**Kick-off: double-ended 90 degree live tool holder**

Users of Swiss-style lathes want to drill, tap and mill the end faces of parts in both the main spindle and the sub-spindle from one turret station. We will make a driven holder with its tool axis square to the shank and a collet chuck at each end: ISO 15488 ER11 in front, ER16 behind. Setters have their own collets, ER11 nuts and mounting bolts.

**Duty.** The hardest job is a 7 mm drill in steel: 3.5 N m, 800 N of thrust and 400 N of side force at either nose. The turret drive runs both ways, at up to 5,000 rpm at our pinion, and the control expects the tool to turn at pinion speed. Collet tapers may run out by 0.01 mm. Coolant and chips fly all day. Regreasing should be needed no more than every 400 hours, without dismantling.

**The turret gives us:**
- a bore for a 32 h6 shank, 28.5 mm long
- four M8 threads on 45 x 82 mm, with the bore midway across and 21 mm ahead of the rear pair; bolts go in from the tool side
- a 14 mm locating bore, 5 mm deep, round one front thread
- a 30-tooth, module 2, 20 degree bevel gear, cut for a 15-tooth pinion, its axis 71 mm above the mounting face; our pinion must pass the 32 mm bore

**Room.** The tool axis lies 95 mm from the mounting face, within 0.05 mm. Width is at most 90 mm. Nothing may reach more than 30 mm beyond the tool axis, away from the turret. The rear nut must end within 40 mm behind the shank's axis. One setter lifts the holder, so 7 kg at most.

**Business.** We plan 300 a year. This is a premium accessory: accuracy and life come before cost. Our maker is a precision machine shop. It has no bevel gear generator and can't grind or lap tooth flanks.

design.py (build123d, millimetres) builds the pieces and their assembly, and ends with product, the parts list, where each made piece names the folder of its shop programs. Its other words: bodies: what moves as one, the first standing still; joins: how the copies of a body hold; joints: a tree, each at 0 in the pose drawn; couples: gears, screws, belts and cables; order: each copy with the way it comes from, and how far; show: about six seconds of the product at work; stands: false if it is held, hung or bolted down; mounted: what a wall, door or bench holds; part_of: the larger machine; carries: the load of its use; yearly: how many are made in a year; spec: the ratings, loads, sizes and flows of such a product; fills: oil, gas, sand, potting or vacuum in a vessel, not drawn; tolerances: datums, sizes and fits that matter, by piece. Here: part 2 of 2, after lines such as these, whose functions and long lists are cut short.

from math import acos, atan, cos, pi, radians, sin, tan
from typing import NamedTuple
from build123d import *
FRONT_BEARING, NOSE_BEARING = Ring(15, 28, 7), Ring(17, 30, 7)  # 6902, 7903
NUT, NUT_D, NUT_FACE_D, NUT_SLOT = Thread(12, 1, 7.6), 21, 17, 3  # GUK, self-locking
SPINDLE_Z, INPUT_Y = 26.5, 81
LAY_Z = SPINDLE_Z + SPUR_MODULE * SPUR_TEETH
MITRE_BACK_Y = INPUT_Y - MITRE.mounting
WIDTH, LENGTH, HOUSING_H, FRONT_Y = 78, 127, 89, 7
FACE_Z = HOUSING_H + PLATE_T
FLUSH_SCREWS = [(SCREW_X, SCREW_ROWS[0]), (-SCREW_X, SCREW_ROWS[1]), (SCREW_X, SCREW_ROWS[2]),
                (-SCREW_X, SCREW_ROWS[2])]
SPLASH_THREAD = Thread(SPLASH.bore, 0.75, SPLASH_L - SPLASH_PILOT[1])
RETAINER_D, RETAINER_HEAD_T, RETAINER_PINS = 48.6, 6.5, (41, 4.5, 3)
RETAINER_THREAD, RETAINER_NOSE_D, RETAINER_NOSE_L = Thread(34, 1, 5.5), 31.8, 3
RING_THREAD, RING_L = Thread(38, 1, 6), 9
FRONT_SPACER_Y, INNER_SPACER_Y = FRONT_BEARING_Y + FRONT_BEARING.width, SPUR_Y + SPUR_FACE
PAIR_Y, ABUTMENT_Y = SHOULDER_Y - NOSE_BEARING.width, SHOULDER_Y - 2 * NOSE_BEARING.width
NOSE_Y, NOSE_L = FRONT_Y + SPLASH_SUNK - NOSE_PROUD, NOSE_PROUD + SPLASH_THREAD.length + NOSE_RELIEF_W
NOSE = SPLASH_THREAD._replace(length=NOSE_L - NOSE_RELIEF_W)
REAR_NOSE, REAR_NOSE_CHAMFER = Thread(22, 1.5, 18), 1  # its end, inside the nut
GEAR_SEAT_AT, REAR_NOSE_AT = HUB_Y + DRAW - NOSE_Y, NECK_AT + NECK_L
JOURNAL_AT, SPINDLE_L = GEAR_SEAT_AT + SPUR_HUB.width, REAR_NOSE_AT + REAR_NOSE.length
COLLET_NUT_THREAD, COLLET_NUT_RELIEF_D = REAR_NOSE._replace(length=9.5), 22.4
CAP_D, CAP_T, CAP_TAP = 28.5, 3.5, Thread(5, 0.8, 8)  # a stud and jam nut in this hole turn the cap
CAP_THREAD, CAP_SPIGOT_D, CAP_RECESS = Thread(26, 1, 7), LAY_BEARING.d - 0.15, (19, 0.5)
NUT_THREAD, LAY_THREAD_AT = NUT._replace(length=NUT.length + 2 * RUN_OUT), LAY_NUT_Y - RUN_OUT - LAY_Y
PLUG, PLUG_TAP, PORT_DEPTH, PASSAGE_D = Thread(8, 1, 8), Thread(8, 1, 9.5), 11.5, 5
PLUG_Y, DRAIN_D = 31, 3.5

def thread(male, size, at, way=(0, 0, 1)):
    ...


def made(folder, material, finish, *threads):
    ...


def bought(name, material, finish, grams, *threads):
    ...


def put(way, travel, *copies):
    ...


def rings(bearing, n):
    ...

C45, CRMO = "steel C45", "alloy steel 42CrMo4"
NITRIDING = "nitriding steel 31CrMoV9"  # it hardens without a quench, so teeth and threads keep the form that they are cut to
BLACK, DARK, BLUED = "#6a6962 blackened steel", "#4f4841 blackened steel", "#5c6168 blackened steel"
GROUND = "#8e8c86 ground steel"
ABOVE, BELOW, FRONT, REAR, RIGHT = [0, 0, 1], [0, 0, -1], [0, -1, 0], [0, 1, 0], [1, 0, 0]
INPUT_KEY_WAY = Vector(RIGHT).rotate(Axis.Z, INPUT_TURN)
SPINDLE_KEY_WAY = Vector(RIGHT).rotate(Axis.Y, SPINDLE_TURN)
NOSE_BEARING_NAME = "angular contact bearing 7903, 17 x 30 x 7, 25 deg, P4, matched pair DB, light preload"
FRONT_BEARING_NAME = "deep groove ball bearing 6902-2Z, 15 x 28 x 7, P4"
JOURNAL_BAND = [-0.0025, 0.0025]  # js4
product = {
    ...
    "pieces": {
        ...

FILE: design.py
        "Pinion washer": made("pinion_washer", C45, BLACK),
        "Mitre gear": made("mitre_gear", NITRIDING, "steel"),
        "Lay shaft": made("lay_shaft", CRMO, GROUND, thread(True, NUT_THREAD, (0, 0, LAY_THREAD_AT))),
        "Spur gear": made("spur_gear", NITRIDING, "steel"),
        "Bearing cap": made("bearing_cap", C45, BLACK, thread(True, CAP_THREAD, (0, 0, CAP_T))),
        "Rear cap": made("rear_cap", C45, BLACK, thread(True, CAP_THREAD, (0, 0, CAP_T))),
        "Spindle": made("spindle", NITRIDING, GROUND, thread(True, NOSE, (0, 0, 0)), thread(True, REAR_NOSE, (0, 0, REAR_NOSE_AT))),
        "Inner spacer": made("inner_spacer", C45, GROUND),
        "Front spacer": made("front_spacer", C45, GROUND),
        "Splash ring": made("splash_ring", NITRIDING, BLACK, thread(False, SPLASH_THREAD, (0, 0, 0))),
        "Front retainer": made("front_retainer", C45, BLACK, thread(True, RETAINER_THREAD, (0, 0, RETAINER_HEAD_T))),
        "Rear retainer": made("rear_retainer", C45, BLACK, thread(True, RING_THREAD, (0, 0, 0))),
        "Collet nut": made("collet_nut", NITRIDING, BLUED, thread(False, COLLET_NUT_THREAD, (0, 0, 0))),
        "Ball bearing inner ring": {"bought": "BEARING 6001"},
        "Ball bearing outer ring": {"bought": "BEARING 6001"},
        "Lay bearing inner ring": {"bought": "BEARING 609"},
        "Lay bearing outer ring": {"bought": "BEARING 609"},
        "Front bearing inner ring": bought(FRONT_BEARING_NAME, "bearing steel 100Cr6", GROUND, 6),
        "Front bearing outer ring": bought(FRONT_BEARING_NAME, "bearing steel 100Cr6", GROUND, 10),
        "Nose bearing inner ring": bought(NOSE_BEARING_NAME, "bearing steel 100Cr6", GROUND, 10),
        "Nose bearing outer ring": bought(NOSE_BEARING_NAME, "bearing steel 100Cr6", GROUND, 8),
        "Lip seal": bought("rotary shaft seal 20 x 28 x 5, two lips, steel case, FKM", "rubber FKM", "steel", 4),
        "Rear lip seal": bought("rotary shaft seal 22 x 28 x 4, two lips, steel case, FKM", "rubber FKM", "steel", 3),
        "Face O-ring": {"bought": "ORING 40x2", "material": "rubber NBR"},
        "Retainer O-ring": {"bought": "ORING 45x2", "material": "rubber NBR"},
        "Rear retainer O-ring": {"bought": "ORING 33x2", "material": "rubber NBR"},
        "Cap O-ring": {"bought": "ORING 20x2", "material": "rubber NBR"},
        "Rear cap O-ring": {"bought": "ORING 23x2", "material": "rubber NBR"},
        "Pinion key": bought("parallel key DIN6885 A 3 x 3 x 12, steel C45", C45, "bright steel", 0.8),
        "Mitre key": bought("parallel key DIN6885 A 4 x 4 x 10, steel C45", C45, "bright steel", 1.2),
        "Spur key": bought("parallel key DIN6885 A 5 x 5 x 12, steel C45", C45, "bright steel", 2.1),
        "Pinion shim": bought("shim ring 10 x 16 x 0.5, steel, DIN 988", "steel strip", "steel", 0.5),
        "Shim": bought("shim ring 12 x 18 x 0.5, steel, DIN 988", "steel strip", "steel", 0.6),
        "End shim": bought("shim ring 17 x 24 x 0.5, steel, DIN 988", "steel strip", "steel", 0.9),
        "Lock nut": bought("self-locking slotted nut GUK M12 x 1, 21 x 7.6", C45, "zinc steel", 11, thread(False, NUT, (0, 0, 0))),
        "Spring washer": bought("spring lock washer M5, DIN 127 B, 5.1 x 9.2 x 1.2", "spring steel", BLACK, 0.4),
        "Pinion screw": {"bought": "ISO4762 M5x12", "finish": BLACK},
        "Joining screw": {"bought": "ISO4762 M6x35", "finish": BLACK},
        "Sunk screw": {"bought": "ISO4762 M6x20", "finish": BLACK},
        "Dowel": bought("hardened pull dowel 6 m6 x 20 with air flat, steel, ISO 8735", "hardened steel, 60 HRC", GROUND, 3.7),
        "Grease plug": bought("taper screw plug DIN906 M8x1, steel, hexagon socket 4", "mild steel S235", BLACK, 2.5,
                              thread(True, PLUG, (0, 0, 0), BELOW)),  # it seats on its 1:16 taper; drawn parallel
    },
    "tolerances": {"Spindle": {"features": [
        {"at": [0, bearing.bore / 2, y - NOSE_Y], "size": JOURNAL_BAND}
        for bearing, y in ((FRONT_BEARING, FRONT_SPACER_Y), (NOSE_BEARING, PAIR_Y))]}},
    "bodies": {
        "frame": ["Housing-1"],
        "input": ["Input shaft-1", "Mitre gear-1", "Mitre key-1", "Shim-1", "Ball bearing inner ring-1", "Input spacer-1",
                  "Ball bearing inner ring-2", "Pinion shim-1", "Pinion key-1", "Drive pinion-1", "Pinion washer-1",
                  "Spring washer-1", "Pinion screw-1"],
        "lay": ["Lay shaft-1", "Lay bearing inner ring-1", "Spur key-1", "Spur gear-1", "Mitre key-2",
                "Mitre gear-2", "Lock nut-1", "Lay bearing inner ring-2"],
        "spindle": ["Spindle-1", "Splash ring-1", "Front bearing inner ring-1", "Front spacer-1", "Spur key-2", "Spur gear-2",
                    "Inner spacer-1", "Nose bearing inner ring-1", "Nose bearing inner ring-2", "Collet nut-1"],
    },
    # Retainers, rear cap, splash ring and all screws, the pinion's too, have sealing threadlocker, and the plate lies on sealant
    "joins": [
        *[[f"{piece}-{n}", seat, "press"] for n in (1, 2) for piece, seat in [
            ("Lay bearing inner ring", "Lay shaft-1"), ("Dowel", "Housing-1")]],
        ["Lip seal-1", "Shank sleeve-1", "press"],  # home on the bearing's outer ring
        ["Lip seal-2", "Front retainer-1", "press"],  # its main lip faces the coolant, and lets warm air out
        ["Rear lip seal-1", "Rear retainer-1", "press"],
        ["Locator-1", "Base plate-1", "press"],
    ],
    "joints": [
        {"name": "input", "type": "hinge", "on": "frame", "moves": "input", "at": [0, INPUT_Y, FACE_Z], "axis": ABOVE},
        {"name": "lay", "type": "hinge", "on": "frame", "moves": "lay", "at": [0, MITRE_BACK_Y, LAY_Z], "axis": REAR},
        {"name": "spindle", "type": "hinge", "on": "frame", "moves": "spindle", "at": [0, PLUG_Y, SPINDLE_Z], "axis": REAR},
    ],
    "couples": [
        {"follows": "lay", "drive": "input", "ratio": 1, "between": ["Mitre gear-2", "Mitre gear-1"]},
        {"follows": "spindle", "drive": "lay", "ratio": -1, "between": ["Spur gear-2", "Spur gear-1"]},
    ],
    "order": [
        {"put": ["Housing-1"]},
        {"put": ["Spur gear-2"], "path": [[0, 1.5, 0], [0, 0, 90]]},  # it lies on the slot's floor until the spindle's lead-in lifts it
        {"group": "spindle", "steps": [
            {"put": ["Spindle-1"]},
            put(FRONT, 80, *rings("Nose", 2)),
            put(FRONT, 75, *rings("Nose", 1)),
            put(FRONT, 65, "Inner spacer-1"),
            put(SPINDLE_KEY_WAY, 20, "Spur key-2")]},
        put(REAR, 135, "@spindle"),
        put(REAR, 60, "Rear retainer O-ring-1"),
        {"group": "rear retainer", "steps": [{"put": ["Rear retainer-1"]}, put(FRONT, 10, "Rear lip seal-1")]},
        put(REAR, 60, "@rear retainer"),  # a thin sleeve over the nose's thread guards the lips
        put(FRONT, 45, "Front spacer-1"),
        put(FRONT, 40, *rings("Front", 1)),
        put(FRONT, 20, "Retainer O-ring-1"),
        {"group": "retainer", "steps": [{"put": ["Front retainer-1"]}, put(REAR, 10, "Lip seal-2")]},
        put(FRONT, 30, "@retainer"),
        put(FRONT, 30, "Splash ring-1"),  # to 15 N m
        put(REAR, 40, "Collet nut-1"),
        {"put": ["Spur gear-1"], "path": [[0, -1.5, 0], [0, 0, 45]]},  # both gears are held from above until the lay shaft is through
        put(ABOVE, 40, "Mitre gear-2"),
        {"group": "lay shaft", "steps": [
            {"put": ["Lay shaft-1"]},
            put(FRONT, 10, *rings("Lay", 1)),
            put(RIGHT, 15, "Spur key-1", "Mitre key-2")]},
        put(FRONT, 115, "@lay shaft"),
        put(REAR, 65, "Lock nut-1"),
        put(REAR, 35, *rings("Lay", 2)),
        put(FRONT, 30, "End shim-1"),
        {"group": "front cap", "steps": [{"put": ["Bearing cap-1"]}, put(REAR, 25, "Cap O-ring-1")]},
        put(FRONT, 30, "@front cap"),  # to 4 N m, with no threadlocker, so that the stud can undo it
        put(REAR, 25, "End shim-2"),
        {"group": "rear cap", "steps": [{"put": ["Rear cap-1"]}, put(FRONT, 15, "Rear cap O-ring-1")]},
        put(REAR, 25, "@rear cap"),
        put(ABOVE, 30, "Dowel-1", "Dowel-2"),
        {"group": "shank", "steps": [
            {"put": ["Input shaft-1"]},
            put(INPUT_KEY_WAY, 10, "Mitre key-1"),
            put(ABOVE, 90, "Mitre gear-1"),
            put(ABOVE, 80, "Shim-1"),
            put(ABOVE, 80, *rings("Ball", 1)),
            put(ABOVE, 70, "Input spacer-1"),
            put(ABOVE, 90, "Shank sleeve-1"),
            put(ABOVE, 40, *rings("Ball", 2)),
            put(ABOVE, 30, "Pinion shim-1"),
            {"put": ["Pinion key-1"], "path": [3 * INPUT_KEY_WAY, [0, 0, 30]]},
            put(ABOVE, 30, "Lip seal-1"),
            put(ABOVE, 30, "Drive pinion-1"),
            put(ABOVE, 10, "Pinion washer-1"),
            put(ABOVE, 10, "Spring washer-1"),
            put(ABOVE, 20, "Pinion screw-1"),
            put(ABOVE, 90, "Face O-ring-1")]},
        put(ABOVE, 30, "@shank"),
        {"group": "plate", "steps": [{"put": ["Base plate-1"]}, put(ABOVE, 15, "Locator-1")]},
        put(ABOVE, 100, "@plate"),
        put(ABOVE, 45, "Sunk screw-1", *[f"Joining screw-{n + 1}" for n in range(len(FLUSH_SCREWS))]),
        put(RIGHT, 25, "Grease plug-1", "Grease plug-2"),
    ],
    "show": [{"move": {"input": 720}, "seconds": 4, "steady": True}, {"move": {"input": 360}, "seconds": 2}],
    "part_of": "Swiss-style lathe turret",
    "stands": False,
    "mounted": ["Base plate-1"],
    "carries": [{"on": ["Spindle-1"], "newtons": 800, "way": way} for way in (REAR, FRONT)],  # thrust of a 7 mm drill in steel, at either nose
    "fills": [{"in": "Housing-1", "of": "grease", "litres": 0.03}],
    "spec": {
        "size": [WIDTH, LENGTH - NOSE_Y, 181], "grams": 5900,
        "mates": [["Spindle-1", "ER11 chuck", [0, NOSE_Y, SPINDLE_Z], FRONT],
                  ["Spindle-1", "ER16 chuck", [0, NOSE_Y + SPINDLE_L, SPINDLE_Z], REAR], ["Collet nut-1", "ER16 nut"],
                  ["Base plate-1", "turret bolt holes 45 x 82"], ["Shank sleeve-1", "turret shank 32 h6"],
                  ["Drive pinion-1", "bevel gear, module 2, 15 to 30 teeth"]],
        "work": [{"drive": "input", "by": "motor", "out": "spindle", "travel": 360, "newtons": 3500, "rated": 4000}],  # N mm
        "loads": [{"joint": "input", "newton_metres": 4},
                  *[{"on": "Spindle-1", "newtons": 400, "way": RIGHT, "at": [0, y, SPINDLE_Z]} for y in (NOSE_Y, NOSE_Y + SPINDLE_L)]],
    },
}
